Subject: Humanoid robots for our rental fleet

We rent robots to university and company laboratories. We run the fleet, train the users and pay for every repair ourselves. Our customers now ask for a battery-powered humanoid, with two legs and two five-finger hands, to study walking and handling. We would take 150 a year. This is a premium machine: a good joint matters more to us than a cheap one, but we won't pay for tooling that this number can't carry.

It should stand 1.4 m tall and have 31 driven body axes besides the hands. With its arms hanging it must be no more than 500 mm wide, to pass between benches. Two of our people lift it, so keep it under 50 kg and give it a handhold that bears its whole weight.

It must walk at 1.5 m/s and take running steps. It should lift 10 kg in both hands, carry it close to the body, and set it down on a shelf 500 mm in front of its shoulders. One charge must last two hours of mixed work. We want to change the battery without taking any covers off.

It works on dry indoor floors, among people. No cable may show, because students catch on them. Someone behind the robot must be able to cut power to its joints while the computer goes on recording. It should see both ahead and the floor at its feet, hear speech and answer. Users connect by Ethernet and USB-C.

It will fall. Scuffed outer parts must come off singly, and our workshop must be able to change a failed joint with hand tools, without soldering. We would like to stock few kinds of joint spares.

## Design

**What the legs must bear**

I start with the knee, because it sizes everything above it. I plan for 42.5 kg, which weighs 417 N. Hip to knee and knee to ankle are each about 338 mm. In a running landing I assume 2.5 times body weight on one leg, with the knee bent 45 degrees. The knee then stands 338 × sin 22.5° = 129 mm off the load line, and needs 1,042 N × 0.129 m = 134 N m. I set knee and hip pitch at 140 N m and 16 rad/s.

Standing on one leg puts the body's weight 104 mm beside the hip: 43 N m in roll, against a 105 N m limit. At 2.5 times the weight it would be 108, so in a running landing the body must lean a little over that leg. I cant the hip pitch axis 15 degrees down, which brings each leg 11 mm nearer the middle than a level axis would.

The 31 axes are six per leg, seven per arm, three in the waist and two in the neck.

**One kind of joint, four sizes**

The fleet wants few spares. One size for all axes fails at once: the 84 mm knee drive doesn't fit a 66 mm forearm. Four sizes, 84, 70, 58 and 46 mm across, cover everything: 4, 11, 8 and 8 per robot. They share two driver boards.

For the gearing, one plain planetary stage with the knee's sun and ring gives 4.2:1, and would need a motor of about 35 N m. Two such stages still need about 9 N m. A strain wave gear is short, but its thin flexible cup would take every landing. I choose a compound planetary stage, whose stepped planets roll in a fixed ring and turn a second one. It gives 39:1 in 14 mm of gear length. With a 4.3 N m motor and 87 % efficiency that is 4.3 × 39 × 0.87 = 146 N m. The efficiency is my assumption, so it goes on the test bench first. At 16 rad/s the rotor turns at about 6,000 rpm.

One crossed roller bearing carries each output, so a link needs no second support there. The shaft is hollow. A tube of 11 mm bore takes the leads through the large modules, and one of 6 mm through the small; the tube also turns the output's encoder magnet. I count on a third of the peak torque for continuous work.

**Ankles and waist**

An ankle drive on its own axis loses on height. The axis lies 42 mm above the floor, and a 70 mm module would leave 7 mm for a plate and sole that take 12. So both ankle modules sit in the calf, and 27 mm cranks and two rods work the foot together. Rods that move alike pitch it; rods that move opposed roll it. Weight on the toe tip asks 417 × 0.144 = 60 N m, and the limit is 100. At 2.5 times the weight that limit is reached 96 mm ahead of the ankle, so a running landing must come down behind that point.

A module's peak of 106 N m puts 106 / 0.027 = 3.9 kN in a rod. The longer rod, 9 mm steel and 244 mm between balls, buckles at 11 to 12 kN. The waist uses the same module and the same kind of crank and rod, above a yaw module in the pelvis. The price is that pitch and roll can't both reach their ends at once; the controller must hold them within an ellipse.

**Arms and width**

With the shoulder pitch drives inside the chest, the robot is 408 mm wide at the elbows. Outside it, two 49 mm modules would make it 506 mm and break the limit.

Each hand carries 5 kg, 326 mm from the elbow. With the forearm level that is 49 N × 0.326 m = 16 N m. The forearm and hand add about 3, by estimate, and the elbow can hold 19 for long. That leaves no margin, so loads should be carried with the elbow bent past square. At the shelf the load alone asks 49 × 0.5 = 24.5 N m of the shoulder. With the arm's weight I expect about 33, under the 45 N m limit but well over the continuous figure.

**Bones, skin and 150 a year**

The frames are milled from aluminium 7075-T6. Castings would need patterns for some thirty shapes, and machining at every bearing seat anyway. Milling asks for open pockets and generous inside corners, mostly of 6.5 mm radius. The thigh is an I-beam: 140 N m over flanges about 47 mm apart is 3 kN, or 21 MPa in the thinner one, 4.2 × 34 mm. Stiffness governs there, not strength. Module housings, shields and caps are turned from the same alloy. Flanges, rotor shafts, cranks, rods and crosses are 42CrMo4 steel.

The covers come in about fifty shapes. Moulds for all of them would not pay, so they are sintered in PA12 with 2 mm walls and painted. Only the chest and back shells are large enough to mould, in PC-ABS with one degree of draft toward their seam. The soles are pressed in rubber.

I buy the motors, gear sets, bearings, battery, computer, cameras and hands.

**Power and leads**

Two hours at an average of 240 W is 480 Wh, so 48 V and 10 Ah, with nothing in reserve. The battery slides in through the back onto a blind-mate socket, and its own contacts float to find it; a latch catches it, and two M4 screws clamp it. A red button on the back opens two switches in series, so that one stuck switch can't keep the drives live. The computer has its own fused supply.

Each limb has a chain of ready-made leads from driver to driver, with plugs slim enough to pass the hollow shafts. The computer's heat leaves through slots in the chest sides, moved by two ducted 50 mm fans. Braking energy goes into a resistor on a side rail.

**Building and mending it**

Modules are built and tested on the bench. The legs grow outward from the pelvis, then come waist, torso, arms and head; the shells go on last. The chest comes off with head and arms in place. A module leaves its link by one ring of screws, once the next link is off its output and the lead is unplugged. Where a plate, drum or mount closes its way out, that comes off with it.

The carrying handle is an 18 mm bar between two 8 mm plates, screwed to the torso's spine. Lifting puts 420 N × 0.144 m = 60 N m on that joint, or about 0.7 kN in each lower M4 screw, which bears about 5 kN even in class 8.8.

**Check against the brief**

- Height 1.4 m: met, 1,394 mm.
- 31 body axes and two five-finger hands: met.
- Width under 500 mm: met, 408 mm.
- Mass under 50 kg: met at the planned 42.5 kg; the first robot will be weighed.
- Handhold for the whole weight: met by calculation, 420 N. With 76 mm between its plates it has room for one hand at most, so the second person has no safe hold; the grip is to be tested. The handle must take a hand of each person and still clear the shoulders.
- 1.5 m/s and running steps: to be tested. The torques rest on my landing assumption, and the knee reaches its limit at 2.6 times the weight. The landing loads and the gear teeth's fatigue must be worked out before release.
- 10 kg carried close: to be tested. With the elbows bent past square, elbows and shoulders stay just within their continuous torque, but the wrists need 49 × 0.11 = 5.4 N m of about 6 for the load alone, and the fingers' grip is untried. The hand's own weight must be added; if the sum passes 6, the wrists need a stronger module.
- 10 kg onto the shelf: within the torque limit, but only for a short time, until the windings warm. How long is to be tested.
- Two hours: missed at an average of 240 W once the cells age, as that takes all 480 Wh of a new battery. Either the battery must grow or the average must fall, by what ageing and the cut-off take; the average is to be tested.
- Battery change without removing covers: met, with one hex key. The computer shuts down meanwhile.
- No cable showing: missed at the wrists, where about 15 mm of lead crosses the gap between the forearm's cover and the wrist block, and at the back of the waist, where the legs' leads pass a gap of about 12 mm under the belly cover. Elsewhere the leads run inside. At full bend the moving parts leave hardly any room in these gaps, so soft gaiters must cover wrists and waist from outside. They are to be tested for pinching, drag and trapped heat, as the wrists have little torque to spare.
- Stop from behind with recording: met. There are no brakes, so the robot sinks when stopped, and a person at the handle can't hold its 417 N. Each driver must short its motor's windings when the supply goes, so that the joints yield slowly; until a test shows that it folds without toppling, it may stand or walk only on a hoist line without slack. Even then a sudden catch can pull with twice its weight, 834 N, so the handle must first be tested at that load.
- Among people: not shown. Joints that close with up to 140 N m can crush a hand; a risk assessment must set their torque and speed near people, and the gaps to be guarded.
- Falls: not shown. What a fall from standing does to frames, gears and battery must be calculated, then tried.
- Seeing ahead and down, hearing and speaking: cameras in brow and belly, microphones and speaker fitted; fields of view to be tested.
- Ethernet and USB-C: met, on the back.
- Covers singly replaceable: missed at the shoulders' front covers and the upper arms' outer covers, which come off only once the next link is unscrewed, and at the collar, which needs the head off. Elsewhere many covers share screws with a neighbour, or need it off first. A worn sole is bonded and must be peeled off. The collar and those arm and shoulder covers must be split to come off round the next link, and every cover needs its own screws, within reach; that costs seams and visible screw heads.
- Joint change with hand tools: met, without soldering, though two pressed pins must be driven out to reach the waist's yaw drive; the time is to be tested.
- Few joint spares: met, four sizes. Two of them come with an upright or an angled socket, so there are six kinds to stock.
- Cost: not costed. Whether 150 a year carries the moulds for chest, back and sole must be settled before they are ordered.

The output bearings are sealed but the body isn't watertight, so it stays on dry floors.

The model that follows doesn't have these changes yet. The release waits until stop, handle, gaiters, covers and battery are drawn and tested, and until landing loads, gear fatigue, falls and the risks to people are worked out.

design.py (build123d, millimetres) builds the pieces and their assembly, and ends with product, the parts list, where each made piece names the folder of its shop programs. Its other words: bodies: what moves as one, the first standing still; joins: how the copies of a body hold; joints: a tree, each at 0 in the pose drawn; loops: pins that close a linkage; couples: gears, screws, belts and cables; cables: drawn only; order: each copy with the way it comes from, and how far; show: about six seconds of the product at work; yearly: how many are made in a year; spec: the ratings, loads, sizes and flows of such a product; drives: what moves each axis; tools: tool points with their payload; balances: it walks, flies, swims or balances. Part 1 of 5:

FILE: design.py
"""A 1.4 m running humanoid: 31 body axes on four sizes of joint module, and two five-finger hands."""
import functools
import math
from bisect import bisect
from collections import namedtuple
from itertools import accumulate

from build123d import *

# Each link is drawn about its own joint, for the robot standing: x forward, y to its left, z up. Right limbs mirror the left.

X, Y, Z = Vector(1, 0, 0), Vector(0, 1, 0), Vector(0, 0, 1)
ADD, CUT, KEEP = Mode.ADD, Mode.SUBTRACT, Mode.INTERSECT

# ---------------------------------------------------------------- screws
Metric = namedtuple("Metric", "pitch clear head key sink")  # pitch, clearance hole, ISO 4762 head and key, ISO 10642 head
M = {2: Metric(0.4, 2.4, 3.8, 1.5, 0), 2.5: Metric(0.45, 2.9, 4.5, 2, 0), 3: Metric(0.5, 3.4, 5.5, 2.5, 6.72),
     4: Metric(0.7, 4.5, 7, 3, 8.96), 5: Metric(0.8, 5.5, 8.5, 4, 11.2)}
PRESS, SLIP, BOND = 0.02, 0.04, 0.04  # on the diameter: interference, running or pilot clearance, room for retaining compound
REAM_STOCK, REAM_ROOM = 0.2, 0.6  # what the drill leaves for the reamer, and how much deeper it goes
DRILL_POINT = math.tan(math.radians(20))  # how far the point of a 140 degree drill leads, as a part of its radius
LEAD, NIP, DRAFT = 0.3, 0.15, math.tan(math.radians(1))  # lead-in chamfer; how far a clamped bearing ring stands proud; slope of the moulded shells

# ---------------------------------------------------------------- skeleton
HIP_Y, HIP_CANT, HIP_OUT, HIP_DROP = 67, 15, 48.5, 38  # the hip roll axis lies HIP_OUT along and HIP_DROP below the canted pitch axis
HIP_SEAM, THIGH, KNEE_BACK, SHIN, ANKLE_FORWARD, CROSS_OFFSET, SOLE_DEPTH = 64, 224, 17, 338, 7, 9, 33
WAIST_Z, SHOULDER_Y, SHOULDER_Z, NECK_X, NECK_Z, HEAD_Z = 166, 103, 240, -3, 295, 66
SHOULDER_OUT, ARM_SEAM, UPPER_ARM, ELBOW_BACK, FOREARM_BACK, FOREARM_SEAM, FOREARM = 60, 115, 118, 6, 3, 96, 120

# name, carrying link, moving link, place on the carrying link, cant about x, axis, range with the robot standing straight
TRUNK = [("waist yaw", "pelvis", "yoke", (0, 0, WAIST_Z), 0, Z, (-58, 58)),
         ("waist pitch", "yoke", "waist cross", (0, 0, 0), 0, Y, (-30, 30)),
         ("waist roll", "waist cross", "torso", (0, 0, CROSS_OFFSET), 0, X, (-25, 25)),
         ("neck yaw", "torso", "neck", (NECK_X, 0, NECK_Z), 0, Z, (-60, 60)),
         ("neck pitch", "neck", "head", (0, 0, HEAD_Z), 0, Y, (-40, 40))]
LIMBS = [("hip pitch", "pelvis", "hip", (0, HIP_Y, 0), -HIP_CANT, Y, (-125, 125)),
         ("hip roll", "hip", "hip fork", (0, HIP_OUT, -HIP_DROP), HIP_CANT, X, (-21, 88)),
         ("hip yaw", "hip fork", "thigh", (0, 0, -HIP_SEAM), 0, Z, (-58, 58)),
         ("knee", "thigh", "shin", (-KNEE_BACK, 0, -THIGH), 0, Y, (-11, 135)),
         ("ankle pitch", "shin", "ankle cross", (ANKLE_FORWARD, 0, -SHIN), 0, Y, (-50, 30)),
         ("ankle roll", "ankle cross", "foot", (0, 0, -CROSS_OFFSET), 0, X, (-25, 25)),
         ("shoulder pitch", "torso", "shoulder", (0, SHOULDER_Y, SHOULDER_Z), 0, Y, (-170, 170)),
         ("shoulder roll", "shoulder", "arm fork", (0, SHOULDER_OUT, 0), 0, X, (-15, 130)),
         ("arm yaw", "arm fork", "upper arm", (0, 0, -ARM_SEAM), 0, Z, (-130, 130)),
         ("elbow", "upper arm", "elbow", (-ELBOW_BACK, 0, -UPPER_ARM), 0, Y, (-130, 0)),
         ("forearm roll", "elbow", "forearm", (-FOREARM_BACK, 0, -FOREARM_SEAM), 0, Z, (-130, 130)),
         ("wrist yaw", "forearm", "wrist", (0, 0, -FOREARM), 0, Y, (-60, 60)),
         ("wrist pitch", "wrist", "hand", (0, 0, 0), 0, X, (-70, 70))]

PELVIS_HEIGHT, PELVIS_LEAN = 645, 20
STRIDE = {"waist yaw": -44, "waist pitch": 6, "neck yaw": 26, "neck pitch": -11, "left hip pitch": 15, "left hip roll": 16,
          "left hip yaw": -9, "left knee": 11, "left ankle pitch": 24, "left shoulder pitch": -59, "left shoulder roll": -2, "left arm yaw": -3,
          "left elbow": -117, "left forearm roll": -20, "left wrist yaw": -1, "right hip pitch": -115, "right hip roll": -9, "right hip yaw": -6,
          "right knee": 110, "right ankle pitch": 1, "right shoulder pitch": 69, "right shoulder roll": 6, "right arm yaw": 17, "right elbow": -56,
          "right forearm roll": -31, "right wrist yaw": -5}

SIDES = {"left": 1, "right": -1}


def mirrored(thing, hand=-1):
    """A point, direction or plane of a left limb, as the right limb has it."""
    if isinstance(thing, Plane):
        return Plane(*(mirrored(v, hand) for v in (thing.origin, thing.x_dir, thing.z_dir)))
    x, y, z = Vector(thing)
    return Vector(x, hand * y, z)


def link_of(name, link):
    return link if link in ("pelvis", "torso") or not name else f"{name} {link}"


AXES = TRUNK + [(f"{name} {joint}", link_of(name, a), link_of(name, b), mirrored(at, hand), hand * cant, mirrored(axis, hand) * hand, span)
                for name, hand in SIDES.items() for joint, a, b, at, cant, axis, span in LIMBS]


def posed(angles):
    """Where each link's own frame lies for these joint angles."""
    frames = {"pelvis": Pos(0, 0, PELVIS_HEIGHT) * Rot(0, PELVIS_LEAN, 0)}
    for joint, a, b, at, cant, axis, _ in AXES:
        frames[b] = frames[a] * Pos(at) * Rot(cant, 0, 0) * Location((0, 0, 0), tuple(axis), angles.get(joint, 0))
    return frames


# ================================================================ features
def facing(origin, z, x=None):
    """The plane through a point that looks along z."""
    return Plane(origin=Vector(origin), z_dir=Vector(z), x_dir=Vector(x) if x is not None else None)


def side(y):
    """The plane at y on which (u, v) is (x, z); it looks toward -y."""
    return Plane.XZ.offset(-y)


def front(x):
    """The plane at x on which (u, v) is (y, z)."""
    return Plane.YZ.offset(x)


def level(z):
    return Plane.XY.offset(z)


def ring_of(count, radius, first=0.0):
    return [(radius * math.cos(a), radius * math.sin(a)) for a in (math.radians(first + 360 * k / count) for k in range(count))]


def upward(face):
    return face if face.normal_at().Z > 0 else -face


def outline(*corners):
    """A face from its corners (u, v), or (u, v, radius) where a corner is rounded."""
    edges, ends = [], []
    for k, corner in enumerate(corners):
        p, a, b = (Vector(*c[:2]) for c in (corner, corners[k - 1], corners[(k + 1) % len(corners)]))
        if len(corner) == 2:
            ends.append((p, p))
            continue
        u, v = (a - p).normalized(), (b - p).normalized()
        half = math.radians(u.get_angle(v)) / 2
        reach, middle = corner[2] / math.tan(half), p + (u + v).normalized() * corner[2] * (1 / math.sin(half) - 1)
        ends.append((p + u * reach, p + v * reach))
        edges.append(Edge.make_three_point_arc(ends[-1][0], middle, ends[-1][1]))
    edges += [Edge.make_line(a[1], b[0]) for a, b in zip(ends, ends[1:] + ends[:1]) if (a[1] - b[0]).length > 1e-5]
    return upward(Face(Wire(edges)))


def oblong(u0, u1, v0, v1, radius=0):
    return outline(*((u, v, radius) if radius else (u, v) for u, v in ((u0, v0), (u1, v0), (u1, v1), (u0, v1))))


def disc(d, u=0.0, v=0.0):
    return Face(Wire.make_circle(d / 2, Plane((u, v, 0))))


def belt(*circles):
    """The face that a belt round these circles (u, v, radius) encloses; they stand counter-clockwise."""
    runs = []
    for a, b in zip(circles, circles[1:] + circles[:1]):
        out = math.atan2(b[1] - a[1], b[0] - a[0]) - math.acos((a[2] - b[2]) / math.dist(a[:2], b[:2]))
        runs.append(out)
    on = lambda c, t: Vector(c[0] + c[2] * math.cos(t), c[1] + c[2] * math.sin(t))
    edges = []
    for k, c in enumerate(circles):
        sweep = (runs[k] - runs[k - 1]) % math.tau
        if c[2]:
            edges.append(Edge.make_three_point_arc(on(c, runs[k - 1]), on(c, runs[k - 1] + sweep / 2), on(c, runs[k])))
        edges.append(Edge.make_line(on(c, runs[k]), on(circles[(k + 1) % len(circles)], runs[k])))
    return upward(Face(Wire(edges)))


def blend(start, circle, angle, radius):
    """Two corners of an outline, by which an edge from start runs through a fillet onto a circle (u, v, radius) at this angle."""
    out = Vector(1, 0).rotate(Axis.Z, angle)
    end = Vector(*circle[:2]) + out * circle[2]
    centre = end + out * radius
    sight = centre - Vector(*start)
    way = math.copysign(1, sight.cross(-out).Z)
    edge = sight.normalized().rotate(Axis.Z, way * math.degrees(math.asin(radius / sight.length)))
    corner = Vector(*start) + edge * (end - Vector(*start)).dot(out) / edge.dot(out)
    return [(corner.X, corner.Y, radius), (end.X, end.Y)]


def prism(plane, face, z0, z1):
    return Solid.extrude(plane.offset(z0) * face, plane.z_dir * (z1 - z0))


def turned(profile, plane=Plane.XY):
    """A solid of revolution about the plane's z from its half section (radius, z), or (radius, z, corner radius)."""
    return plane * Solid.revolve(Plane.XZ * outline(*profile), 360, Axis.Z)


def pad(plane, face, z0, z1, mode=ADD):
    """Extrudes a sketch between two heights over its plane."""
    with BuildSketch(plane.offset(z0)) as sketch:
        add(face)
    extrude(sketch.sketch, amount=z1 - z0, dir=plane.z_dir, mode=mode, clean=False)


def pocket(plane, face, z0, z1):
    pad(plane, face, z0, z1, CUT)


def spin(profile, plane=Plane.XY, mode=ADD):
    """Revolves a half section (radius, z) about the plane's z."""
    with BuildSketch(Plane(plane.origin, plane.x_dir, -plane.y_dir)) as sketch:
        add(outline(*profile))
    revolve(sketch.sketch, Axis(plane.origin, plane.z_dir), mode=mode, clean=False)


def bores(plane, spots, profile, mode=CUT):
    """The same turned hole, or boss, at each spot of a plane."""
    tool = turned([(0, profile[0][1]), *profile, (0, profile[-1][1])])
    add([plane.location * Pos(*spot) * tool for spot in spots], mode=mode, clean=False)


def holes(plane, spots, d, z0, z1):
    bores(plane, spots, [(d / 2, z0), (d / 2, z1)])


def tapped(plane, spots, m, depth, through=False, lead=0.5):
    """Tapped holes down from the plane; a blind one is drilled three pitches deeper."""
    core, floor = (m - M[m].pitch) / 2, depth + 3 * M[m].pitch
    bores(plane, spots, [(m / 2, lead), (m / 2, -depth)] + ([] if through else [(core, -depth), (core, -floor)]))


def reamed(plane, spots, d, depth):
    """Blind reamed holes down from the plane; the drill before the reamer goes a little deeper."""
    core, floor = round(d - REAM_STOCK, 1) / 2, -depth - REAM_ROOM
    tool = turned([(0, 0.1), (d / 2, 0.1), (d / 2, -depth), (core, -depth), (core, floor), (0, floor - core * DRILL_POINT)])
    add([plane.location * Pos(*spot) * tool for spot in spots], mode=CUT, clean=False)


def tube(bore, outside, z0, z1, lead=0.0):
    """The half section of a plain ring, with its outer edges broken."""
    r, R = bore / 2, outside / 2
    return [(r, z0), (R - lead, z0), (R, z0 + lead), (R, z1 - lead), (R - lead, z1), (r, z1)] if lead else [(r, z0), (R, z0), (R, z1), (r, z1)]


# A set of screws: the plane that their heads bear on, how thick the piece under the heads is, and what else they pass before their thread.
Screws = namedtuple("Screws", "kind m length plane spots grip through", defaults=(0,))
TAPPING = {2.2: Metric(0.8, 2.6, 4.2, 1.7, 1.83), 2.9: Metric(1.1, 3.4, 5.5, 2.3, 2.41), 4.2: Metric(1.4, 4.5, 8, 3.3, 3.1)}  # pitch, clearance hole, head, pilot hole, head height


def sizes_of(s):
    return (TAPPING if s.kind == "TAPPING" else M)[s.m]


def sink(s, reach=0.1):
    """Cuts the holes for a set of screws in the piece under their heads, open this far above them."""
    t = sizes_of(s)
    clear, floor = t.clear / 2, -s.grip - s.through - 0.1
    if s.kind == "ISO10642":
        wide = t.sink / 2
        bore = math.ceil(2 * t.sink + 0.4) / 4
        above = [(bore, reach), (bore, bore - wide)] if reach > 1 else [(wide + reach, reach)]
        bores(s.plane, s.spots, [*above, (clear, clear - wide), (clear, floor)])
    else:
        wide = math.ceil(2 * t.head + 0.6) / 4
        bores(s.plane, s.spots, [(wide, reach), (wide, 0), (clear, 0), (clear, floor)])


def passes(s):
    """Cuts their clearance holes in the piece that they only run through."""
    holes(s.plane, s.spots, sizes_of(s).clear, -s.grip - s.through - 0.1, 0.1 - s.grip)


def takes(s, through=0.0):
    """Cuts the holes that hold them: tapped, right through a wall of the given thickness, or pilot holes for tapping screws."""
    start = s.grip + s.through
    if s.kind == "TAPPING":
        holes(s.plane, s.spots, TAPPING[s.m].key, -s.length - 0.8, 0.1 - start)
    else:
        tapped(s.plane.offset(-start), s.spots, s.m, through or s.length - start + 1, bool(through), 0.1)


def posts(s, far=False, d=None):
    """The bosses of a cover under the heads of a set of screws, or round their tips."""
    radius, start = (d or sizes_of(s).head + 3.4) / 2, -s.grip - s.through
    return [drum(s.plane.shift_origin(s.plane.from_local_coords(p)), radius, *((start - 90, start) if far else (-s.grip, 90))) for p in s.spots]


def radial(kind, m, length, centre, radius, grip, angles, start=X):
    """Screws that point at an upright axis, their heads at this radius."""
    return [Screws(kind, m, length, facing(Vector(centre) + radius * way, way, Z), [(0, 0)], grip) for way in (start.rotate(Axis.Z, a) for a in angles)]


def make_screw(kind, m, length):
    with BuildPart() as part:
        if kind == "TAPPING":
            t = TAPPING[m]
            top, key = t.sink, 0.8 * m
            spin([(0, -length), (0.1 * m, -length), (m / 2, 0.8 * m - length), (m / 2, 0), (t.head / 2, 0), (t.head / 2, 0.55 * top), (t.head / 3, top), (0, top)])
        else:
            t, top = M[m], {"ISO4762": m, "ISO7380": 0.55 * m, "ISO10642": 0}[kind]
            tip, key = [(0, -length), (m / 2 - 0.6 * t.pitch, -length), (m / 2, 0.6 * t.pitch - length)], t.key if kind == "ISO4762" else 0.62 * m
            spin(tip + {"ISO4762": [(m / 2, 0), (t.head / 2, 0), (t.head / 2, 0.9 * m), (t.head / 2 - 0.1 * m, m), (0, m)],
                        "ISO7380": [(m / 2, 0), (0.95 * m, 0), (0.95 * m, 0.08 * m), (0.8 * m, 0.3 * m), (0.4 * m, top), (0, top)],
                        "ISO10642": [(m / 2, (m - t.sink) / 2), (t.sink / 2, 0), (0, 0)]}[kind])
        pocket(Plane.XY, outline(*ring_of(6, key / math.sqrt(3))), top - 0.45 * m, top)
    return part.part


def join(*solids):
    add(list(solids), clean=False)


def cut(*solids):
    add(list(solids), mode=CUT, clean=False)


def keep(solid):
    add(solid, mode=KEEP, clean=False)


def hollow(skin, room, *bosses):
    """A cover: its skin, less the room inside, in which its bosses stand."""
    join(skin)
    cut(room.cut(*bosses) if bosses else room)


def engrave(skin, *tools):
    """Sinks a seam, a mark or a panel into a cover by half its wall, where these tools meet it."""
    cut(*(tool.cut(skin(WALL / 2)) for tool in tools))


def slot(a, b, width):
    return belt((*a, width / 2), (*b, width / 2))


def other_hand(piece):
    return mirror(piece, about=Plane.XZ)


def section(x, y0, y1, z0, z1, n, mid, slope):
    """The outline across X at x: y0 to y1 wide at height mid, z0 to z1 high, leaning in from mid by slope.
    n: 2 an ellipse, 3 full, 6 nearly square, above and below mid."""
    y, half, edges = (y0 + y1) / 2, (y1 - y0) / 2, []
    for high, power in zip((z1 - mid, z0 - mid), n):
        turns, lean = [k * math.pi / 200 for k in range(201)], slope * abs(high)
        unit = [(math.copysign(abs(math.cos(t)) ** (2 / power), math.cos(t)) * (k != 100), math.sin(t) ** (2 / power) * (k < 200)) for k, t in enumerate(turns)]
        fine = [(y + (half - lean * rise) * across, mid + high * rise) for across, rise in unit]
        run = [0, *accumulate(math.dist(a, b) for a, b in zip(fine, fine[1:]))]
        spots = [(bisect(run, s := run[-1] * k / 14) - 1, s) for k in range(1, 14)]
        points = [fine[0], *([a + (b - a) * (s - run[i]) / (run[i + 1] - run[i]) for a, b in zip(fine[i], fine[i + 1])] for i, s in spots), fine[-1]]
        ways = [Vector(0, -slope, math.copysign(1, way * high)).normalized() * run[-1] / 14 for way in (1, -1)]
        edges.append(Edge.make_spline([Vector(x, *p) for p in points], ways, parameters=list(range(15)), scale=False))
    return Wire(edges)


def rounded(s, depth, how):
    """Rows that close the end s over depth: a "dome", or a barrel about "y" or "z"."""
    x, y0, y1, z0, z1, n, mid = s
    y, out = (y0 + y1) / 2, []
    for f in (0.12, 0.2, 0.3, 0.4, 0.5, 0.6, 0.7, 0.8, 0.87, 0.93, 0.97, 0.99, 1):
        tip = 1 - 0.2 * (1 - f) ** 3
        fy, fz = {"dome": (f, f), "y": (tip, f), "z": (f, tip)}[how]
        out.append((x + depth * (1 - math.sqrt(1 - f * f)), y + (y0 - y) * fy, y + (y1 - y) * fy, mid + (z0 - mid) * fz, mid + (z1 - mid) * fz, n, mid))
    return out


def even(rows):
    """Rows at even steps, on curves that pass through the given ones and never overshoot them."""
    flat = [(*r[:5], *(r[5] if isinstance(r[5], tuple) else (r[5], r[5])), r[6]) for r in rows]
    steps = [math.hypot(b[0] - a[0], max(abs(v - u) for u, v in zip(a[1:5], b[1:5]))) for a, b in zip(flat, flat[1:])]
    rates = [[(v - u) / h for u, v in zip(a, b)] for a, b, h in zip(flat, flat[1:], steps)]
    slopes = [rates[0], *([2 * p * q / (p + q) if p * q > 0 else 0 for p, q in zip(a, b)] for a, b in zip(rates, rates[1:])), rates[-1]]
    out, count = [], min(max(round(sum(steps) / 11), 14), 36)
    for i in range(count):
        s, k = i * sum(steps) / (count - 1), 0
        while k < len(steps) - 1 and s > steps[k]:
            s, k = s - steps[k], k + 1
        t, h = s / steps[k], steps[k]
        r = [(1 + 2 * t) * (1 - t) ** 2 * a + t * (1 - t) ** 2 * h * p + t * t * (3 - 2 * t) * b + t * t * (t - 1) * h * q for a, b, p, q in zip(flat[k], flat[k + 1], slopes[k], slopes[k + 1])]
        out.append((*r[:5], (r[5], r[6]), r[7]))
    return out


def body(rows, wall=0.0, start=None, end=None, at=Plane.XY, draft=0.0):
    """A smooth solid along the X of its plane through rows (x, y0, y1, z0, z1, n, mid); mid may be left off.
    start, end: (depth, how) closes that end round. With wall: the room inside, which runs past an open end."""
    rows = [(*r[:6], r[6] if len(r) > 6 else (r[3] + r[4]) / 2) for r in rows]
    if wall:
        near = lambda k: (rows[max(k - 1, 0)], rows[min(k + 1, len(rows) - 1)])
        slope = lambda k, i: min(abs(near(k)[1][i] - near(k)[0][i]) / (near(k)[1][0] - near(k)[0][0]), 3)
        rows = [(r[0], *(r[i] + wall * math.hypot(1, slope(k, i)) * (1 if i % 2 else -1) for i in range(1, 5)), *r[5:]) for k, r in enumerate(rows)]
    for way, how in ((1, start), (-1, end)):
        first, rest = (rows[0], rows[1:]) if way > 0 else (rows[-1], rows[-2::-1])
        first = (first[0] + way * (wall if how else -wall / 4), *first[1:])
        rows = ((rounded(first, way * max(how[0] - wall, 1), how[1]) if how else [first]) + rest)[::way]
    rows = even(rows)
    steep = [math.hypot(1, (b[2] - a[2]) / (b[0] - a[0])) if draft else 0 for a, b in zip(rows[:1] + rows, rows[1:] + rows[-1:])]
    return Solid.make_loft([at * section(*r, draft * s) for r, s in zip(rows, steep)])


DOWN, UP = facing((0, 0, 0), X, -Z), facing((0, 0, 0), X, Z)  # rows along a limb: (depth or height, y0, y1, back, front, n)


def centred(*rows):
    """Rows of a body that is the same left and right, from (place, half width, back, front, n)."""
    return [(r[0], -r[1], *r[1:]) for r in rows]


def block(x0, x1, y0, y1, z0, z1):
    return Solid.make_box(x1 - x0, y1 - y0, z1 - z0, Plane((x0, y0, z0)))


def drum(plane, radius, z0, z1):
    return Solid.make_cylinder(radius, z1 - z0, plane.offset(z0))


def softened(solid, plane, radius, ends=(0, -1)):
    """A prism with the edges of its end faces rounded."""
    groups = solid.faces().filter_by(Axis(plane.origin, plane.z_dir)).sort_by(Axis(plane.origin, plane.z_dir))
    return solid.fillet(radius, [e for k in ends for e in groups[k].edges()])


# ================================================================ joint modules
# z = 0 is the housing's front face, the output looks along +z, and the harness plug lies toward +x.
# plug: from and to radius, and width; leads: where the motor's three phases and its thermistor reach the driver
# track, lines: the radius and the count of the lines on the rotor's code wheel; lip: the flange's shoulder behind the output bearing
Core = namedtuple("Core", "tube journal seat bearing rotor_bore board cable plug bulk leads lead_hole track lines lip")
LARGE = Core(tube=12, journal=15, seat=24, bearing="6802", rotor_bore=18, board=56, cable=5.4, plug=(15, 23, 12), bulk=[(-12, 4.8), (-12, -4.8)],
             leads=[(-5.3, 19.4), (-23.6, -1.3), (-5.3, -19.4), (-18, -15)], lead_hole=3.6, track=10.25, lines=800, lip=2.2)
SMALL = Core(tube=7, journal=10, seat=19, bearing="6800", rotor_bore=13, board=35, cable=4, plug=(12, 17, 10), bulk=[(-10.6, 0)],
             leads=[(-7.6, 11.4), (-15.8, -0.1), (-7.6, -11.4), (-14, -7.3)], lead_hole=2.2, track=8, lines=625, lip=1.2)
TUBE_WALL, BALL_WIDTH, MID_WALL, SHIELD, CAP_FLANGE, CAP_WALL = 0.5, 5, 2, 2.5, 2.5, 1.2
END_TURN, BOARD_GAP, BOARD_THICK, ELECTRONICS, PILOT, DOWEL = 4, 4.5, 1.2, 11, 2, 4
GEAR_WEB, PLANET_PLAY, CAP_PILOT = 1.3, 0.3, 1  # the web of the output ring; the planets' end play; how far the cap reaches over the end shield
# The encoders lie on opposite faces of the driver: (from, to) behind the housing. The rotor's code wheel is read by light, across 0.75 of air, so the output's magnet cannot disturb it.
CODE_WHEEL, OUTPUT_RING = (1, 2.7), (6.2, 9.5)
END_PLAY = 0.2  # behind the rotor's rear bearing, which finds its own place in the shield and is bonded there
CODE_DISC = (0.5, 1.2)  # the wheel's thickness, and how far it reaches past its track
HOUSING_DOWEL, DOWEL_FIT = (3, 8, 4.5), 0.02  # three take the torque of a large module into its link: across, long, and how deep in the housing; their play in the link
COVER_GRIP = 3  # under the screws that hold a cover on a large module's cap
EFFICIENCY = 0.87
GEAR_LUG, SUN_FLAT, CAN_WINDOW = (7, 1.3), 0.5, 8  # the ring gear's lugs, across and proud; the two flats that drive the sun; the cap's window for the bulk capacitors


class Gears(namedtuple("Gears", "module sun planet step count")):
    """A compound planetary stage of the Wolfrom kind, by its teeth: the sun rolls stepped planets in a fixed ring, and their smaller step turns the output ring."""
    fixed = property(lambda g: g.sun + 2 * g.planet)
    output = property(lambda g: g.sun + g.planet + g.step)
    ratio = property(lambda g: round((1 + g.fixed / g.sun) / (1 - g.fixed * g.step / (g.output * g.planet)), 2))

    def radius(self, teeth):
        return self.module * teeth / 2


class Module(namedtuple("Module", "name core d roller gears gear_l stator_d rotor_d motor_l motor_peak ring count ring_m ring_r hub_d hub_m hub_r pin cap_m")):
    """roller: the output bearing's bore, outside and width; ring: the thickness of the plate that it is bolted to;
    motor_peak: N m, at 80 kPa of shear on the rotor."""
    peak = property(lambda s: round(s.motor_peak * s.gears.ratio * EFFICIENCY))  # N m at the output
    gear_d = property(lambda s: s.roller[1] - 3)
    back = property(lambda s: s.roller[2] + s.core.lip)  # depth of the flange's back
    rows = property(lambda s: (a := s.back + GEAR_WEB, (a + s.wall) / 2, s.wall))  # the depths that bound the two rows of teeth
    sun = property(lambda s: (s.rows[1] + PLANET_PLAY + 0.1, s.wall - 0.5))  # it lies within the planets' large row, and their small step passes in front of it
    race_r = property(lambda s: (s.roller[0] + s.roller[1]) / 4)  # of the rollers' track
    r = property(lambda s: (s.d - SLIP) / 2)  # slips into a seat of d
    wall = property(lambda s: s.roller[2] + s.gear_l)  # depth of the mid wall
    length = property(lambda s: s.wall + MID_WALL + s.motor_l + 1)  # of the housing
    overall = property(lambda s: s.length + ELECTRONICS)
    stack = property(lambda s: (s.wall + MID_WALL + 0.5 + END_TURN, s.length - 0.5 - END_TURN))
    ring_spots = property(lambda s: ring_of(s.count, s.ring_r, 180 / s.count))
    hub_spots = property(lambda s: ring_of(s.count, s.hub_r, 180 / s.count))
    pin_spots = property(lambda s: ring_of(s.count // 2, s.hub_r, 360 / s.count))
    lug_spots = property(lambda s: ring_of(s.count, s.gear_d / 2 + GEAR_LUG[1] - GEAR_LUG[0] / 2))
    cap_spots = property(lambda s: ring_of(3, (s.d + s.stator_d) / 4, 60))
    dowel_spots = property(lambda s: ring_of(3, s.ring_r) if s.core is LARGE else [])
    cover_spots = property(lambda s: ring_of(3, (s.d + s.stator_d) / 4, 24))
    board_spots = property(lambda s: ring_of(2, s.core.board / 2 - 3, 90))
    hub_grip = property(lambda s: PILOT + (3 if s.core is LARGE else 4))  # under the heads of the output screws, down to the pilot's end
    hub_bore = property(lambda s: 13 if s.core is LARGE else 9 if s.count > 4 else 6.5)
    ring_screw = property(lambda s: 12 if s.ring_m == 4 else 10 if s.ring > 3.5 else 8)
    cable_depth = property(lambda s: s.length + (19 if s.core is LARGE else 16))  # where the harness leaves the plug


# The output bearings bear 320, 210, 90 and 40 N m of tilt at rest; the neighbouring axes put 140, 140, 45 and 25 N m on them at most.
MOD_A = Module("A", LARGE, 84, (45, 70, 10), Gears(0.8, 24, 26, 22, 5), 14, 74, 50, 22, 4.3, 5, 6, 4, 38.5, 57, 5, 17.5, 6, 2.5)
MOD_B = Module("B", LARGE, 70, (35, 60, 10), Gears(0.7, 26, 24, 21, 5), 13, 60, 43, 20, 2.8, 4, 6, 3, 32.5, 47, 4, 13, 4, 2.5)
MOD_C = Module("C", SMALL, 58, (30, 46, 8), Gears(0.5, 25, 25, 22, 5), 9, 50, 34, 18, 1.4, 4, 6, 3, 26, 34, 3, 11, 3, 2)
MOD_D = Module("D", SMALL, 46, (20, 36, 8), Gears(0.4, 32, 19, 17, 6), 8, 38, 23, 16, 0.5, 3.5, 4, 3, 20.5, 24, 2.5, 7.2, 2, 2)
MODULES = (MOD_A, MOD_B, MOD_C, MOD_D)
BACK = facing((0, 0, 0), -Z, X)  # on this plane, heights are depths behind the front face


def make_housing(s):
    """The output bearing is pressed in and stands proud, so that the link's plate clamps it against the shoulder."""
    R, seat, gear, stator, ball = s.r, (s.roller[1] - PRESS) / 2, s.gear_d / 2 + BOND / 2, s.stator_d / 2 + BOND / 2, (s.core.seat - PRESS / 2) / 2
    floor, boss = s.wall + MID_WALL, s.wall + 1 + BALL_WIDTH
    with BuildPart() as part:
        spin([(seat + LEAD, NIP), (R - LEAD, NIP), (R, NIP + LEAD), (R, s.length), (stator + LEAD, s.length), (stator, s.length - LEAD),
              (stator, s.stack[0]), (stator - 1.5, s.stack[0]), (stator - 1.5, floor), (ball + 2, floor), (ball + 2, boss), (ball, boss),
              (ball, s.wall + 1), (ball - 1.2, s.wall + 1), (ball - 1.2, s.wall), (gear, s.wall), (gear, s.roller[2]), (seat, s.roller[2]), (seat, NIP + LEAD)], BACK)
        holes(BACK, s.lug_spots, GEAR_LUG[0] + BOND, s.roller[2] - 1, s.wall)
        tapped(Plane.XY, s.ring_spots, s.ring_m, s.ring_screw - s.ring + 1.5)
        tapped(BACK.offset(s.length), s.cap_spots, s.cap_m, 6)
        if s.dowel_spots:
            reamed(Plane.XY, s.dowel_spots, HOUSING_DOWEL[0] - PRESS, HOUSING_DOWEL[2])
    return part.part


def make_flange(s):
    """The pins of the reducer's output ring run through the flange and dowel the next link, whose hub clamps the inner race against the lip."""
    bore, R, face, back = (s.core.tube + BOND) / 2, (s.roller[0] + PRESS) / 2, PILOT + NIP, s.back
    with BuildPart() as part:
        spin([(bore, face), (R - LEAD, face), (R, face + LEAD), (R, s.roller[2], LEAD), (R + 1.5, s.roller[2]), (R + 1.5, back), (bore, back)], BACK)
        tapped(level(-face), s.hub_spots, s.hub_m, back, through=True)
        holes(Plane.XY, s.pin_spots, s.pin, 0, -back)
    return part.part


def journals(s):
    """The depths between which the rotor shaft is ground for the sun and for its two bearings."""
    return (s.sun[0], s.wall + 1 + BALL_WIDTH), (s.length + 1 - BALL_WIDTH, s.length + CODE_WHEEL[1])


def make_shaft(s):
    c = s.core
    bore, journal, middle = (c.tube + 0.5) / 2, (c.journal + PRESS / 2) / 2, (c.rotor_bore - BOND) / 2
    (nose, a), (b, tail) = journals(s)
    with BuildPart() as part:
        spin([(bore, nose), (journal - LEAD, nose), (journal, nose + LEAD), (journal, a), (middle, a), (middle, b), (journal, b),
              (journal, tail - LEAD), (journal - LEAD, tail), (bore, tail)], BACK)
        for way in (1, -1):
            pocket(BACK, oblong(*sorted((way * (c.journal / 2 - SUN_FLAT), way * c.journal)), -c.journal, c.journal), *s.sun)
    return part.part


def lug_half(c):
    return 0.15 * c.board


def cap_bore(c):
    return c.board + 0.4


def make_shield(s):
    """The rear end shield carries the rotor's second bearing, and the driver on two lugs. Its step centres the cap."""
    R, pilot, ball, rim, L = s.r, s.stator_d / 2, (s.core.seat + BOND) / 2, s.core.board / 2, s.length
    step, spigot, wheel, recess = L + SHIELD - CAP_PILOT, (cap_bore(s.core) - SLIP) / 2, s.core.track + CODE_DISC[1] + 0.3, L + CODE_WHEEL[1] - CODE_DISC[0] - 0.3
    with BuildPart() as part:
        spin([(ball, L + 1 - BALL_WIDTH), (ball + 2, L + 1 - BALL_WIDTH), (ball + 2, L), (pilot - 1.5, L), (pilot - 1.5, L - 2), (pilot - LEAD, L - 2),
              (pilot, L - 2 + LEAD), (pilot, L), (R, L), (R, step), (spigot, step), (spigot, L + BOARD_GAP), (rim - 5.5, L + BOARD_GAP),
              (rim - 5.5, L + SHIELD), (wheel, L + SHIELD), (wheel, recess), (ball - 1.2, recess), (ball - 1.2, L + 1 + END_PLAY), (ball, L + 1 + END_PLAY)], BACK)
        for way in (1, -1):
            pocket(BACK, oblong(*sorted((way * lug_half(s.core), way * R)), -R, R), L + SHIELD, L + BOARD_GAP)
        holes(BACK, s.cap_spots, M[s.cap_m].clear, L - 0.01, L + SHIELD + 1)
        tapped(BACK.offset(L + BOARD_GAP), s.board_spots, 2, BOARD_GAP, through=True)
        holes(BACK, s.core.leads, s.core.lead_hole, L - 0.01, L + BOARD_GAP + 1)
    return part.part


def make_cap(s):
    """It is centred on the shield's step, and its flange stays 0.1 within the housing. In a large one a ledge backs the driver against the gap pad."""
    R, inside, a, end, half = s.r - 0.1, cap_bore(s.core) / 2, s.length + SHIELD, s.overall, s.core.plug[2] / 2
    face, board = a - CAP_PILOT, s.length + BOARD_GAP + BOARD_THICK + 0.1
    ledge = [(inside - 0.8, end - CAP_WALL), (inside - 0.8, board), (inside, board)] if s.core is LARGE else [(inside, end - CAP_WALL)]
    with BuildPart() as part:
        spin([(inside, face + LEAD), (inside + LEAD, face), (R, face), (R, a + CAP_FLANGE - LEAD), (R - LEAD, a + CAP_FLANGE), (inside + CAP_WALL, a + CAP_FLANGE), (inside + CAP_WALL, end - 0.5),
              (inside + CAP_WALL - 0.5, end), (half + 2, end), (half + 2, end - CAP_WALL), *ledge], BACK)
        holes(BACK, s.cap_spots, M[s.cap_m].clear, face - 1, a + CAP_FLANGE + 1)
        if s.core is LARGE:
            takes(cover_screws(s), through=CAP_FLANGE + CAP_PILOT + 0.1)
        pocket(BACK, oblong(0, R, -half - 0.5, half + 0.5), a + CAP_FLANGE, end)
        pocket(BACK, belt(*((*spot, CAN_WINDOW / 2) for spot in [(0, 0), *s.core.bulk])), a + CAP_FLANGE, end)
    return part.part


def make_encoder_tube(s):
    """Turns with the output: it carries the output's encoder ring beyond the driver, and keeps the harness off the rotor."""
    with BuildPart() as part:
        spin(tube(s.core.tube - 2 * TUBE_WALL, s.core.tube, PILOT + NIP, s.length + OUTPUT_RING[1]), BACK)
    return part.part


def make_driver(c):
    with BuildPart() as part:
        pad(Plane.XY, disc(c.board), 0, BOARD_THICK)
        holes(Plane.XY, [(0, 0)], c.tube + 2.5, -1, 2)
        holes(Plane.XY, ring_of(2, c.board / 2 - 3, 90), 2.2, -1, 2)
    return part.part


GAP_PAD = (12.5, 22, 4.5, 2.5)  # inner and outer radius, how far it reaches toward the plug, and its free thickness


def make_gap_pad():
    """Leads the heat of a large driver's switches into the end shield. It is drawn free; the board squeezes it by a fifth."""
    with BuildPart() as part:
        spin(tube(2 * GAP_PAD[0], 2 * GAP_PAD[1], SHIELD - BOARD_GAP, SHIELD - BOARD_GAP + GAP_PAD[3]))
        pocket(Plane.XY, oblong(GAP_PAD[2], 30, -30, 30), -BOARD_GAP, 1)
        holes(Plane.XY, LARGE.leads, LARGE.lead_hole + 2, -BOARD_GAP, 1)
    return part.part


def make_ring(bore, outside, z0, z1, lead=0.0):
    """A bought ring: a bearing's race, a magnet, a rotor, a bush."""
    with BuildPart() as part:
        spin(tube(bore, outside, z0, z1, lead))
    return part.part


def make_rotor(s):
    return make_ring(s.core.rotor_bore, s.rotor_d, -s.stack[1], -s.stack[0])


def make_ball_race(c, inner):
    return make_ring(c.journal, c.journal + 2.9, 0, BALL_WIDTH) if inner else make_ring(c.journal + 3, c.seat, 0, BALL_WIDTH, LEAD)


def make_code_wheel(c):
    """Its hub stops on the inner ring of the rear bearing, which sets its gap to the sensor."""
    (foot, face), (thick, rim) = CODE_WHEEL, CODE_DISC
    bore, hub, R = (c.journal + BOND + PRESS / 2) / 2, c.journal / 2 + 1.2, c.track + rim
    with BuildPart() as part:
        spin([(bore, foot), (hub, foot), (hub, face - thick), (R, face - thick), (R, face), (bore, face)])
    return part.part


def make_output_magnet(c):
    return make_ring(c.tube + BOND, c.tube + (5 if c is LARGE else 4), *OUTPUT_RING)


def make_roller_race(s, inner):
    """One race of the crossed roller bearing; the rollers are drawn as a vee on the inner one."""
    bore, outside, w = s.roller
    r, vee = s.race_r, w / 4
    with BuildPart() as part:
        if inner:
            spin([(bore / 2, 0.5), (bore / 2 + 0.5, 0), (r - 0.03, 0), (r - 0.03, w / 2 - vee), (r + vee - 0.03, w / 2), (r - 0.03, w / 2 + vee), (r - 0.03, w), (bore / 2 + LEAD, w), (bore / 2, w - LEAD)], BACK)
        else:
            spin([(outside / 2, 0), (r, 0), (r, w / 2 - vee), (r + vee, w / 2), (r, w / 2 + vee), (r, w), (outside / 2, w)], BACK)
    return part.part


def make_ring_gear(s):  # all gears are drawn at their pitch circles, without teeth
    a = s.rows[1] + 0.1
    with BuildPart() as part:
        pad(BACK, disc(s.gear_d), a, s.wall)
        bores(BACK, s.lug_spots, [(GEAR_LUG[0] / 2, a), (GEAR_LUG[0] / 2, s.wall)], ADD)
        holes(BACK, [(0, 0)], 2 * s.gears.radius(s.gears.fixed), 0, s.wall + 1)
    return part.part


def make_sun(s):
    flat = (s.core.journal + BOND) / 2 - SUN_FLAT
    with BuildPart() as part:
        pad(BACK, disc(2 * s.gears.radius(s.gears.sun)), *s.sun)
        cut(drum(BACK, (s.core.journal + PRESS / 2 + BOND) / 2, 0, s.wall) & block(-flat, flat, -99, 99, -99, 0))
    return part.part


def make_planets(s):  # the planets float in a cage of their own; they are drawn in one with the output ring
    """The stepped planets, and the output ring whose pins drive the flange."""
    g, (a, b, c), web = s.gears, s.rows, s.back
    bore, teeth, R = s.core.tube / 2 + 0.5, g.radius(g.output), s.gear_d / 2 - 0.5
    small, large = g.radius(g.step) - 0.05, g.radius(g.planet) - 0.05
    with BuildPart() as part:
        spin([(bore, web), (R, web), (R, b - 0.1), (teeth, b - 0.1), (teeth, a), (bore, a)], BACK)
        bores(BACK, ring_of(g.count, g.radius(g.sun + g.planet)), [(small, a), (small, b), (large, b), (large, c - PLANET_PLAY)], ADD)
        bores(Plane.XY, s.pin_spots, [((s.pin + PRESS) / 2, -web), ((s.pin + PRESS) / 2, DOWEL - PILOT - LEAD), (s.pin / 2 - LEAD, DOWEL - PILOT)], ADD)
    return part.part


def make_stator(s):
    (a, b), R, r = s.stack, s.stator_d / 2, s.rotor_d / 2 + 0.5
    with BuildPart() as part:
        spin([(r, a), (r + 0.5, a), (r + 0.5, a - END_TURN, 1.5), (R - 2, a - END_TURN, 1.5), (R - 2, a), (R, a), (R, b), (R - 2, b),
              (R - 2, b + END_TURN, 1.5), (r + 0.5, b + END_TURN, 1.5), (r + 0.5, b), (r, b)], BACK)
    return part.part


def plug_middle(c):
    return (c.plug[0] + c.plug[1]) / 2


def plug_top(c):
    """How far an upright plug reaches behind the housing."""
    return 22 if c is LARGE else 18.5


def make_plug(c, low=False):
    """The keyed twin socket of a driver, with the plugs of the incoming and the outgoing lead. Each plug is slim enough to pass the hollow shaft."""
    (inner, outer, width), base = c.plug, 1 if low else 4
    high = (ELECTRONICS if low else plug_top(c)) - BOARD_GAP - BOARD_THICK
    with BuildPart() as part:
        pad(Plane.XY, both_sides((width / 2, inner), (width / 2, outer - 1), (width / 2 - 1, outer)).rotate(Axis.Z, -90), 0, base)
        for way in (1, -1):
            pad(Plane.XY, oblong(inner, outer, *sorted((way * 0.2, way * width / 2)), 2), base, high)
    return part.part


def seat_for(s, plane, depth=0.0, thick=None):
    """Cuts a link's seat for a module: the sleeve that centres it, the way for the next link's hub, the ring of countersunk screws, and the holes for its dowels."""
    way, sleeve, thick = s.race_r + 0.5, s.d / 2, thick or s.ring
    bores(plane, [(0, 0)], [(way, thick + 0.1), (way, 0)] + ([(sleeve, 0), (sleeve, -depth)] if depth else []))
    sink(ring_screws(s, plane), thick - s.ring + 0.1)
    if s.dowel_spots:
        holes(plane, s.dowel_spots, HOUSING_DOWEL[0] + DOWEL_FIT, -0.1, thick + 0.1)


def hub_for(s, plane, top, reach=0.1, sunk=True):
    """Gives a link its hub on a module's output: a pilot in the bearing's bore, dowel holes, screws, and the harness's way."""
    pilot = (s.roller[0] - SLIP) / 2
    bores(plane, [(0, 0)], [(pilot, -PILOT), (pilot, 0), (s.hub_d / 2, 0), (s.hub_d / 2, top)], ADD)
    holes(plane, [(0, 0)], s.hub_bore, -PILOT - 0.1, top + reach)
    holes(plane, s.pin_spots, s.pin + 0.05, -PILOT - 0.1, top + reach)
    if sunk:
        sink(hub_screws(s, plane), top + reach + PILOT - s.hub_grip)
    else:
        holes(plane, s.hub_spots, M[s.hub_m].clear, -PILOT - 0.1, top + reach)


def ring_screws(s, plane):
    return Screws("ISO10642", s.ring_m, s.ring_screw, plane.offset(s.ring), s.ring_spots, s.ring)


def hub_screws(s, plane, top=None):
    """Sunk in the hub, or with their heads on its top."""
    grip = top + PILOT if top else s.hub_grip
    length = max(stock for stock in range(8, 24, 2) if stock <= grip - PILOT + s.roller[2] + 1)
    return Screws("ISO4762", s.hub_m, length, plane.offset(grip - PILOT), s.hub_spots, grip)


def cap_screws(s):
    """The three screws that close a module. They clamp metal only."""
    return Screws("ISO4762", s.cap_m, 10, BACK.offset(s.length + SHIELD + CAP_FLANGE), s.cap_spots, 0)


def cover_screws(s):
    """Three more hold a cover in the cap's flange, so that it comes off with the module shut."""
    return Screws("ISO4762", s.cap_m, 6, cap_screws(s).plane.offset(COVER_GRIP), s.cover_spots, COVER_GRIP)


def fasten_cover(s):
    """Cuts a cover for its own screws, and clears it for the heads of the module's."""
    sink(cover_screws(s), 40)
    holes(cap_screws(s).plane, s.cap_spots, M[s.cap_m].head + 1, -0.1, s.cap_m + 0.4)


# ================================================================ skin
# Each body is the outside of a link; with a wall it is the room inside its cover.
WALL, FAR = 2, 400  # the wall of all covers
HIP_FACE = facing((0, HIP_Y, 0), Y.rotate(Axis.X, -HIP_CANT), Z.rotate(Axis.X, -HIP_CANT))

PELVIS_ROWS = centred((-57, 16, -10, 12, 2.2), (-53, 44, -22, 24, 2.4), (-48, 64, -30, 31, 3), (-40, 76, -39, 39, 3.4), (-25, 89, -49, 49, 3.5), (0, 100, -55, 54, 3.5),
                      (25, 100, -53, 52, 3.5), (42, 91, -49, 48, 3.7), (54, 79, -48, 46, 3.4), (68, 60, -46, 44, 2.5), (80, 47, -43, 42, 2.1), (91, 42, -42, 42, 2))
CHEST_SEAM = -34  # where the torso is widest, and its shells part
CHEST_ROWS = [(*row, CHEST_SEAM) for row in centred(
    (-24, 42, -52, 14, (3.4, 2.4)), (-14, 63, -66, 38, (3.8, 2.6)), (2, 80, -76, 57, (4.4, 2.8)), (28, 90.5, -83, 70, (4.8, 3.1)), (65, 96.5, -91, 78, (5.1, 3.4)),
    (105, 99.5, -95, 82, (5.3, 3.6)), (165, 103.5, -96, 86, (5.4, 3.6)), (200, 110.5, -95, 87, (5.4, 3.6)), (236, 114.5, -92, 80, (5.2, 3.4)),
    (262, 114.5, -86, 64, (5.2, 3.3)), (277, 110, -78, 47, (4.8, 3.1)), (285, 98, -68, 33, (4.4, 2.8)), (290, 58, -52, 18, (3.6, 2.6)))]
HELMET_ROWS = centred((-37, 30, -10, 70, 2.4), (-23, 45, -35, 83, 2.6), (-3, 57, -50, 90, 2.8), (25, 65, -55, 95, 2.9), (55, 70, -57, 107, 3), (78, 70, -55, 118, 3),
                      (92, 69, -53, 117, 3), (109, 64, -46, 104, 2.9), (124, 54, -34, 79, 2.7), (135, 37, -17, 51, 2.4), (140.5, 10, 4, 26, 2))
VISOR_ROWS = centred((-26, 22, 20, 72, 3), (-16, 34, 20, 80, 3), (5, 44, 20, 86, 3.2), (35, 51, 20, 90, 3.2), (62, 55, 20, 93, 3.2), (74, 56, 20, 101, 3.4), (88, 56, 20, 107, 3.4))
NECK_ROWS = centred((12, 28, -28, 28, 2), (30, 28, -28, 28, 2.3), (48, 29, -28, 28, 4), (HEAD_Z + 28, 29.5, -28, 28, 9))
HIP_FORK_ROWS = centred((-40, 39, -44, 47, 3.2), (10, 40, -44, 47, 3), (46, 43, -43, 46.5, 2.4), (HIP_SEAM - 0.4, 43, -43, 43, 2))

THIGH_ROWS = [(0.4, -43, 43, -43, 43, 2), (60, -43.5, 43.5, -43, 46, 2.2), (110, -42, 42, -40, 49, 2.5), (145, -39, 40, -32, 49, 2.8), (165, -37, 38, -28, 47, 3),
              (186, -34, 36, -31, 41, 3.4), (205, -30, 35, -31, 32, 4), (222, -26, 34, -24, 21, 4)]
SHIN_ROWS = centred((100, 42, -14, 48, 6), (181, 42, -14, 46, 6), (208, 38, -14, 41, 5), (233, 27, -13, 31, 4), (272, 21.5, -12, 26, 4), (SHIN - 4, 19, -9, 21, 5))
CHEEK_ROWS = centred((-41, 50.5, -41, 41, 7), (12, 50.5, -39, 43, 7), (42, 49.6, -18, 47, 7), (66, 45, -14, 48, 6))
INNER_SHIN_ROWS = centred((24, 40, -6, 48, 6), (60, 42, -14, 48, 6))
GUARD_ROWS = centred((-12, 38, 0, 61, 2.6, 25), (25, 41, 0, 62, 3, 25), (90, 42.3, 0, 59, 4.4, 25), (175, 42.3, 0, 56, 4.8, 25), (230, 37, 0, 54, 4.4, 24), (303, 33, 0, 51, 4.8, 22))
SHOE_ROWS = [(x, -half, half, -70, top, (n, 2), -36) for x, half, top, n in (
    (-62, 7, -20, 2), (-58.5, 18, -6, 2.2), (-51, 27, 12, 2.4), (-39, 34, 30, 2.6), (-18, 38, 38, 3), (20, 41, 38, 3.4), (48, 42, 22, 3.6), (73, 42, 3, 2.9), (100, 40, -9, 2.6),
    (124, 32, -15, 2.6), (138, 20, -19, 2.4), (144, 7, -25, 2))]
SHOULDER_ROWS = centred((9, 46, -46, 46, 2), (12.5, 43, -45.4, 45.4, 2), (16, 33.5, -44.2, 44.2, 2.2), (20.5, 28.4, -42.9, 42.9, 2.8), (32, 28, -40.5, 40.5, 5), (44, 27.8, -38.7, 38.7, 8), (58, 27.6, -37, 37, 9))
ARM_FORK_ROWS = centred((-36, 36, -44, 44, 6), (14, 36, -44, 44, 5), (45, 37.5, -43.5, 43.5, 3.4), (80, 38.5, -40.5, 40.5, 2.5), (ARM_SEAM - 0.4, 37.5, -38, 38, 2.1))
UPPER_ARM_ROWS = [(0.4, -37.5, 37.5, -38, 38, 2.1), (12, -37.5, 37.5, -37.5, 37, 2.15), (28, -36.5, 36.5, -37, 32.5, 2.3), (58, -32, 32, -33.5, 18.6, 3), (82, -27.5, 27.5, -33.5, 16, 4), (108, -26, 25, -37, 16, 5)]
ELBOW_ROWS = centred((-30, 40.5, -30, 30, 7), (12, 40.5, -31, 30, 6), (38, 38, -32, 28, 4), (66, 33.5, -34, 28, 3), (FOREARM_SEAM + 0.1, 32, -35, 29, 2.5))
FOREARM_ROWS = centred((0.9, 32, -32, 32, 2.5), (24, 32.8, -34, 34, 4.8), (70, 32.8, -34, 34, 6.5), (FOREARM + 16, 32.8, -33, 33, 6.5))

HIP_RIM = 54
HIP_RING, HIP_BACK, HIP_FRONT, HIP_FLOOR = 41, -36, 26.5, 43  # the ring round the roll module; the fork's floor below its axis
KNEE_BARREL, KNEE_OUT, KNEE_IN = 45, 35, -21  # the barrel is a plain cylinder
CALF_TOP, CALF_PITCH, CALF_R, CALF_BACK, CALF_SEAM = 98, 73, 39.5, -39, -7
SHOULDER_BARREL, BARREL, BARREL_HALF, ARM_SLOT = 38, 34.5, 28.5, 52  # round the shoulder roll and the elbow module
CHEST_SIDE, BELLY_SEAM, SHOE_RIM = 111.3, 28, 15
WRIST_SWEEP, TONGUE_HALF, TONGUE_TIP = 44.5, 15, 12


@functools.cache
def pelvis_body(w=0.0):
    rim = MOD_A.ring + (0.2 if w else 1.5)
    faces = (HIP_FACE, mirrored(HIP_FACE))
    whole = body(PELVIS_ROWS, w, at=UP).fuse(*(turned([(0, -14 + w), (HIP_RIM - 6 - w, -14 + w), (HIP_RIM - w, -8, 12), (HIP_RIM - w, 30), (0, 30)], f) for f in faces))
    return whole.cut(*(drum(f, 150, rim, 100) for f in faces), *([block(-60, 60, -90, 90, -70, -57 + w)] if w else []))


@functools.cache
def hip_body(w=0.0):
    strap = softened(prism(front(0), belt((HIP_OUT, -HIP_DROP, HIP_RING - w), (19, 22, 11.6 - w)), HIP_BACK + w, HIP_FRONT + w / 4), front(0), 3 - w, ends=(0,))
    crown = prism(side(0), outline((-37 + w, -99), (30 - w, -99), (30 - w, 32 - w, 27 - w), (-37 + w, 32 - w, 30 - w)), -FAR, 0)
    cone = turned([(0, 7.2 - w), (40 - w, 7.2 - w), (40 - w, 11, 8), (31 - w, 30 - w, 6 - w), (0, 30 - w)], facing((0, 0, 0), Y, Z))
    return (strap & crown).fuse(cone.cut(drum(facing((HIP_FRONT - 0.2 - w, HIP_OUT, -HIP_DROP), X, Y), HIP_RING + 0.5 + w, 0, 50)))


@functools.cache
def hip_fork_body(w=0.0):
    notch = prism(side(0), outline((-FAR, -HIP_FLOOR - w), (HIP_FRONT + 0.5, -HIP_FLOOR - w, 5), (HIP_FRONT + 0.5, FAR), (-FAR, FAR)), -60, 60)
    whole = body(HIP_FORK_ROWS, w, start=(40, "z"), at=DOWN)
    return whole if w else whole.cut(notch)


@functools.cache
def thigh_body(w=0.0):
    return body(THIGH_ROWS, w, at=DOWN)


@functools.cache
def shin_body(outer, w=0.0):
    return body(CHEEK_ROWS + SHIN_ROWS, w, start=(41, "y"), at=DOWN) if outer else body(INNER_SHIN_ROWS + SHIN_ROWS, w, at=DOWN)


def calf_outline(radius):
    return belt((0, -CALF_TOP, radius), (0, -CALF_TOP - CALF_PITCH, radius))


@functools.cache
def calf_body(w=0.0):
    return softened(prism(front(0), calf_outline(CALF_R - w), CALF_BACK + w, CALF_SEAM + w), front(0), 8 - w, ends=(0,))


GUARD_EDGE = [(59, 9), (47.5, -20, 40), (43, -70, 200), (42, -200, 100), (26, -305)]  # the guard's rear edge, seen from the side


@functools.cache
def guard_body(w=0.0):
    return body(GUARD_ROWS, w, at=DOWN)


@functools.cache
def shoe_body(w=0.0):
    whole = body(SHOE_ROWS, w)
    return whole & block(-62 + w, 144 - w, -60, 60, -60, 60) if w else whole & block(-80, 150, -60, 60, -SOLE_DEPTH, SHOE_RIM)


@functools.cache
def chest_body(w=0.0):
    top, half = CHEST_ROWS[-1], CHEST_SIDE - w
    flats = outline(*((CHEST_SEAM + x, way * (half - DRAFT * abs(x))) for way in (-1, 1) for x in (140 * way, 0, -140 * way)))
    return body([*CHEST_ROWS[:-1], (top[0] - 1.25 * w, *top[1:])], w, at=UP, draft=DRAFT) & prism(Plane.XY, flats, -FAR, FAR)


@functools.cache
def collar_body(w=0.0):
    return turned([(0, 264 - w), (63 - w, 264 - w), (52 - w, 282 - w, 22 - w), (29 - w, 293 - w, 16 + w), (29 - w, NECK_Z + 11.5 + w), (0, NECK_Z + 11.5 + w)], facing((NECK_X, 0, 0), Z, Y))


@functools.cache
def neck_body(w=0.0):
    return body(NECK_ROWS, w, end=(28, "y"), at=UP)


FACE_EDGE = [(46, -44), (60, -18, 40), (61, 20, 120), (68, 76, 20), (125, 89)]  # where the helmet opens, seen from the side
BROW = (111, 112)  # the band across the peak: how far forward it lies, and its radius


@functools.cache
def helmet_body(w=0.0):
    under = prism(side(0), outline((-80, -13 + w), (-80, -60), (120, -60), (120, -41 + w)), -FAR, FAR)
    return body(HELMET_ROWS, w, at=UP).cut(under) & drum(Plane((BROW[0] - BROW[1], 0, 0), Y, Z), BROW[1] - w, -60, HELMET_ROWS[-1][0] + (-w or 1))


@functools.cache
def visor_body(w=0.0):
    return body(VISOR_ROWS, w, at=UP)


@functools.cache
def shoulder_body(w=0.0):
    barrel = prism(front(0), belt((SHOULDER_OUT, 0, SHOULDER_BARREL - w), (33, 28.5, 6 - w), (33, -28.5, 6 - w)), w - BARREL_HALF, BARREL_HALF - w / 2)
    return barrel.fuse(body(SHOULDER_ROWS, w, at=facing((0, 0, 0), Z, Y)))


def arm_relief(way=-1):
    """What the shoulder's rim sweeps as the arm comes in."""
    return prism(front(0), outline((way * 20, -ARM_SLOT), (way * 41, -ARM_SLOT - 8), (way * 41, -30), (way * 20, -30)), -BARREL_HALF + 1, BARREL_HALF - 1)


def arm_slot():
    return prism(side(0), outline((-BARREL_HALF - 0.5, 60), (-BARREL_HALF - 0.5, -ARM_SLOT, 12), (BARREL_HALF + 0.5, -ARM_SLOT, 12), (BARREL_HALF + 0.5, 60)), -60, 60)


@functools.cache
def arm_fork_body(w=0.0):
    return body(ARM_FORK_ROWS, w, start=(36, "z"), at=DOWN)


@functools.cache
def upper_arm_body(w=0.0):
    axis = facing((-ELBOW_BACK, 0, -UPPER_ARM), Y, -Z)
    return body(UPPER_ARM_ROWS, w, at=DOWN).fuse(softened(drum(axis, BARREL - w, w - BARREL_HALF, BARREL_HALF - 1 - w), axis, 2.5 - w))


def elbow_slot():
    """What the upper arm sweeps between the elbow's cheeks."""
    face = outline((-45, -21), (-22, -28), (-12, -35.5), (3, -35.5), (48, -73), (48, 50), (-45, 50))
    return prism(side(0), face, 0.5 - BARREL_HALF, BARREL_HALF + 0.5)


@functools.cache
def elbow_body(w=0.0):
    return body(ELBOW_ROWS, w, start=(30, "y"), at=DOWN)


@functools.cache
def forearm_body(w=0.0):
    return body(FOREARM_ROWS, w, at=DOWN)


def forearm_outline():
    end, tip = WRIST_SWEEP - FOREARM, -FOREARM - TONGUE_TIP
    return outline((-50, 5), (-50, end - 4), (-TONGUE_HALF - 1, end - 1, 9), (-TONGUE_HALF, tip, 7), (TONGUE_HALF, tip, 7), (TONGUE_HALF + 1, end - 1, 9), (50, end - 4), (50, 5))


# ================================================================ pelvis
# Where each module lies on the link that carries it, and where the next link's hub lies on its output.
WAIST_SEAT = facing((0, 0, WAIST_Z - 33), Z, -X)
DRUM_B, DRUM_B_LENGTH, SPIGOT_B = 77, 69, 11  # the drum in which a size B module stands on end, and the spigot that closes it
PLATE_EARS = [(37.5, 27.5), (37.5, -27.5), (-37.5, 27.5), (-37.5, -27.5)]
PLATE_SCREWS = Screws("ISO10642", 4, 12, HIP_FACE.offset(MOD_A.ring), PLATE_EARS, MOD_A.ring)
CORE_TOP, CORE_HALF, PLATE_KEY = WAIST_SEAT.origin.Z - DRUM_B_LENGTH, 32, (100, 2)  # the keys of a hip plate: across, and how high
CORE_ROOM, CORE_WAY = MOD_A.length + 8, (62, 78, 50)  # the depth of a module's bore; the passage behind it, across and deep, and its way up into the waist
CORE_BARREL = (46, 11, 10.5)  # the walls round the hip modules: their radius, how far the modules' axes rise toward the middle, and their fillets
PELVIS_SEAM, PELVIS_VENTS = -4, [(y, z) for y in (-14, 14) for z in (68, 76, 84)]
PELVIS_TO_CORE = Screws("ISO4762", 2.5, 8, facing((-CORE_HALF - 2.5, 0, 0), -X, Y), [(way * y, -z) for way in (1, -1) for y, z in ((38, 54), (50, 53))], 2.5)
PELVIS_HALVES = Screws("TAPPING", 2.9, 13, facing((PELVIS_SEAM - 4, 0, 0), -X, Y), [(45, -72), (-45, -72), (20, 48.5), (-20, 48.5)], 4)


def drum_screws(seat):
    return radial("ISO10642", 4, 10, seat.origin - Z * (DRUM_B_LENGTH - SPIGOT_B / 2), DRUM_B / 2 - 0.3, 3.2, range(30, 360, 60), seat.x_dir)


def on_hip_face(out, up):
    """(y, z) of a point that lies out along the hip pitch axis and up from it."""
    p = HIP_FACE.from_local_coords((up, 0, out))
    return p.Y, p.Z


def both_sides(*corners):
    """An outline that is the same left and right, from its left half."""
    return outline(*corners, *((-c[0], *c[1:]) for c in reversed(corners) if c[0]))


def make_hip_plate():  # carries a hip pitch module and closes the side of the pelvis
    """Two keys on its back centre the module, and bear on the core in front and behind, 64 apart: the hip's torque does not rest on the screws."""
    with BuildPart() as part:
        pad(Plane.XY, disc(2 * (HIP_RIM - WALL) - 0.6), 0, MOD_A.ring)
        pad(Plane.XY, disc(PLATE_KEY[0]), -PLATE_KEY[1], 0)
        pocket(Plane.XY, oblong(-60, 60, -CORE_HALF - SLIP / 2, CORE_HALF + SLIP / 2), -PLATE_KEY[1], 0)
        seat_for(MOD_A, Plane.XY, PLATE_KEY[1])
        sink(PLATE_SCREWS._replace(plane=level(MOD_A.ring)))
    return part.part
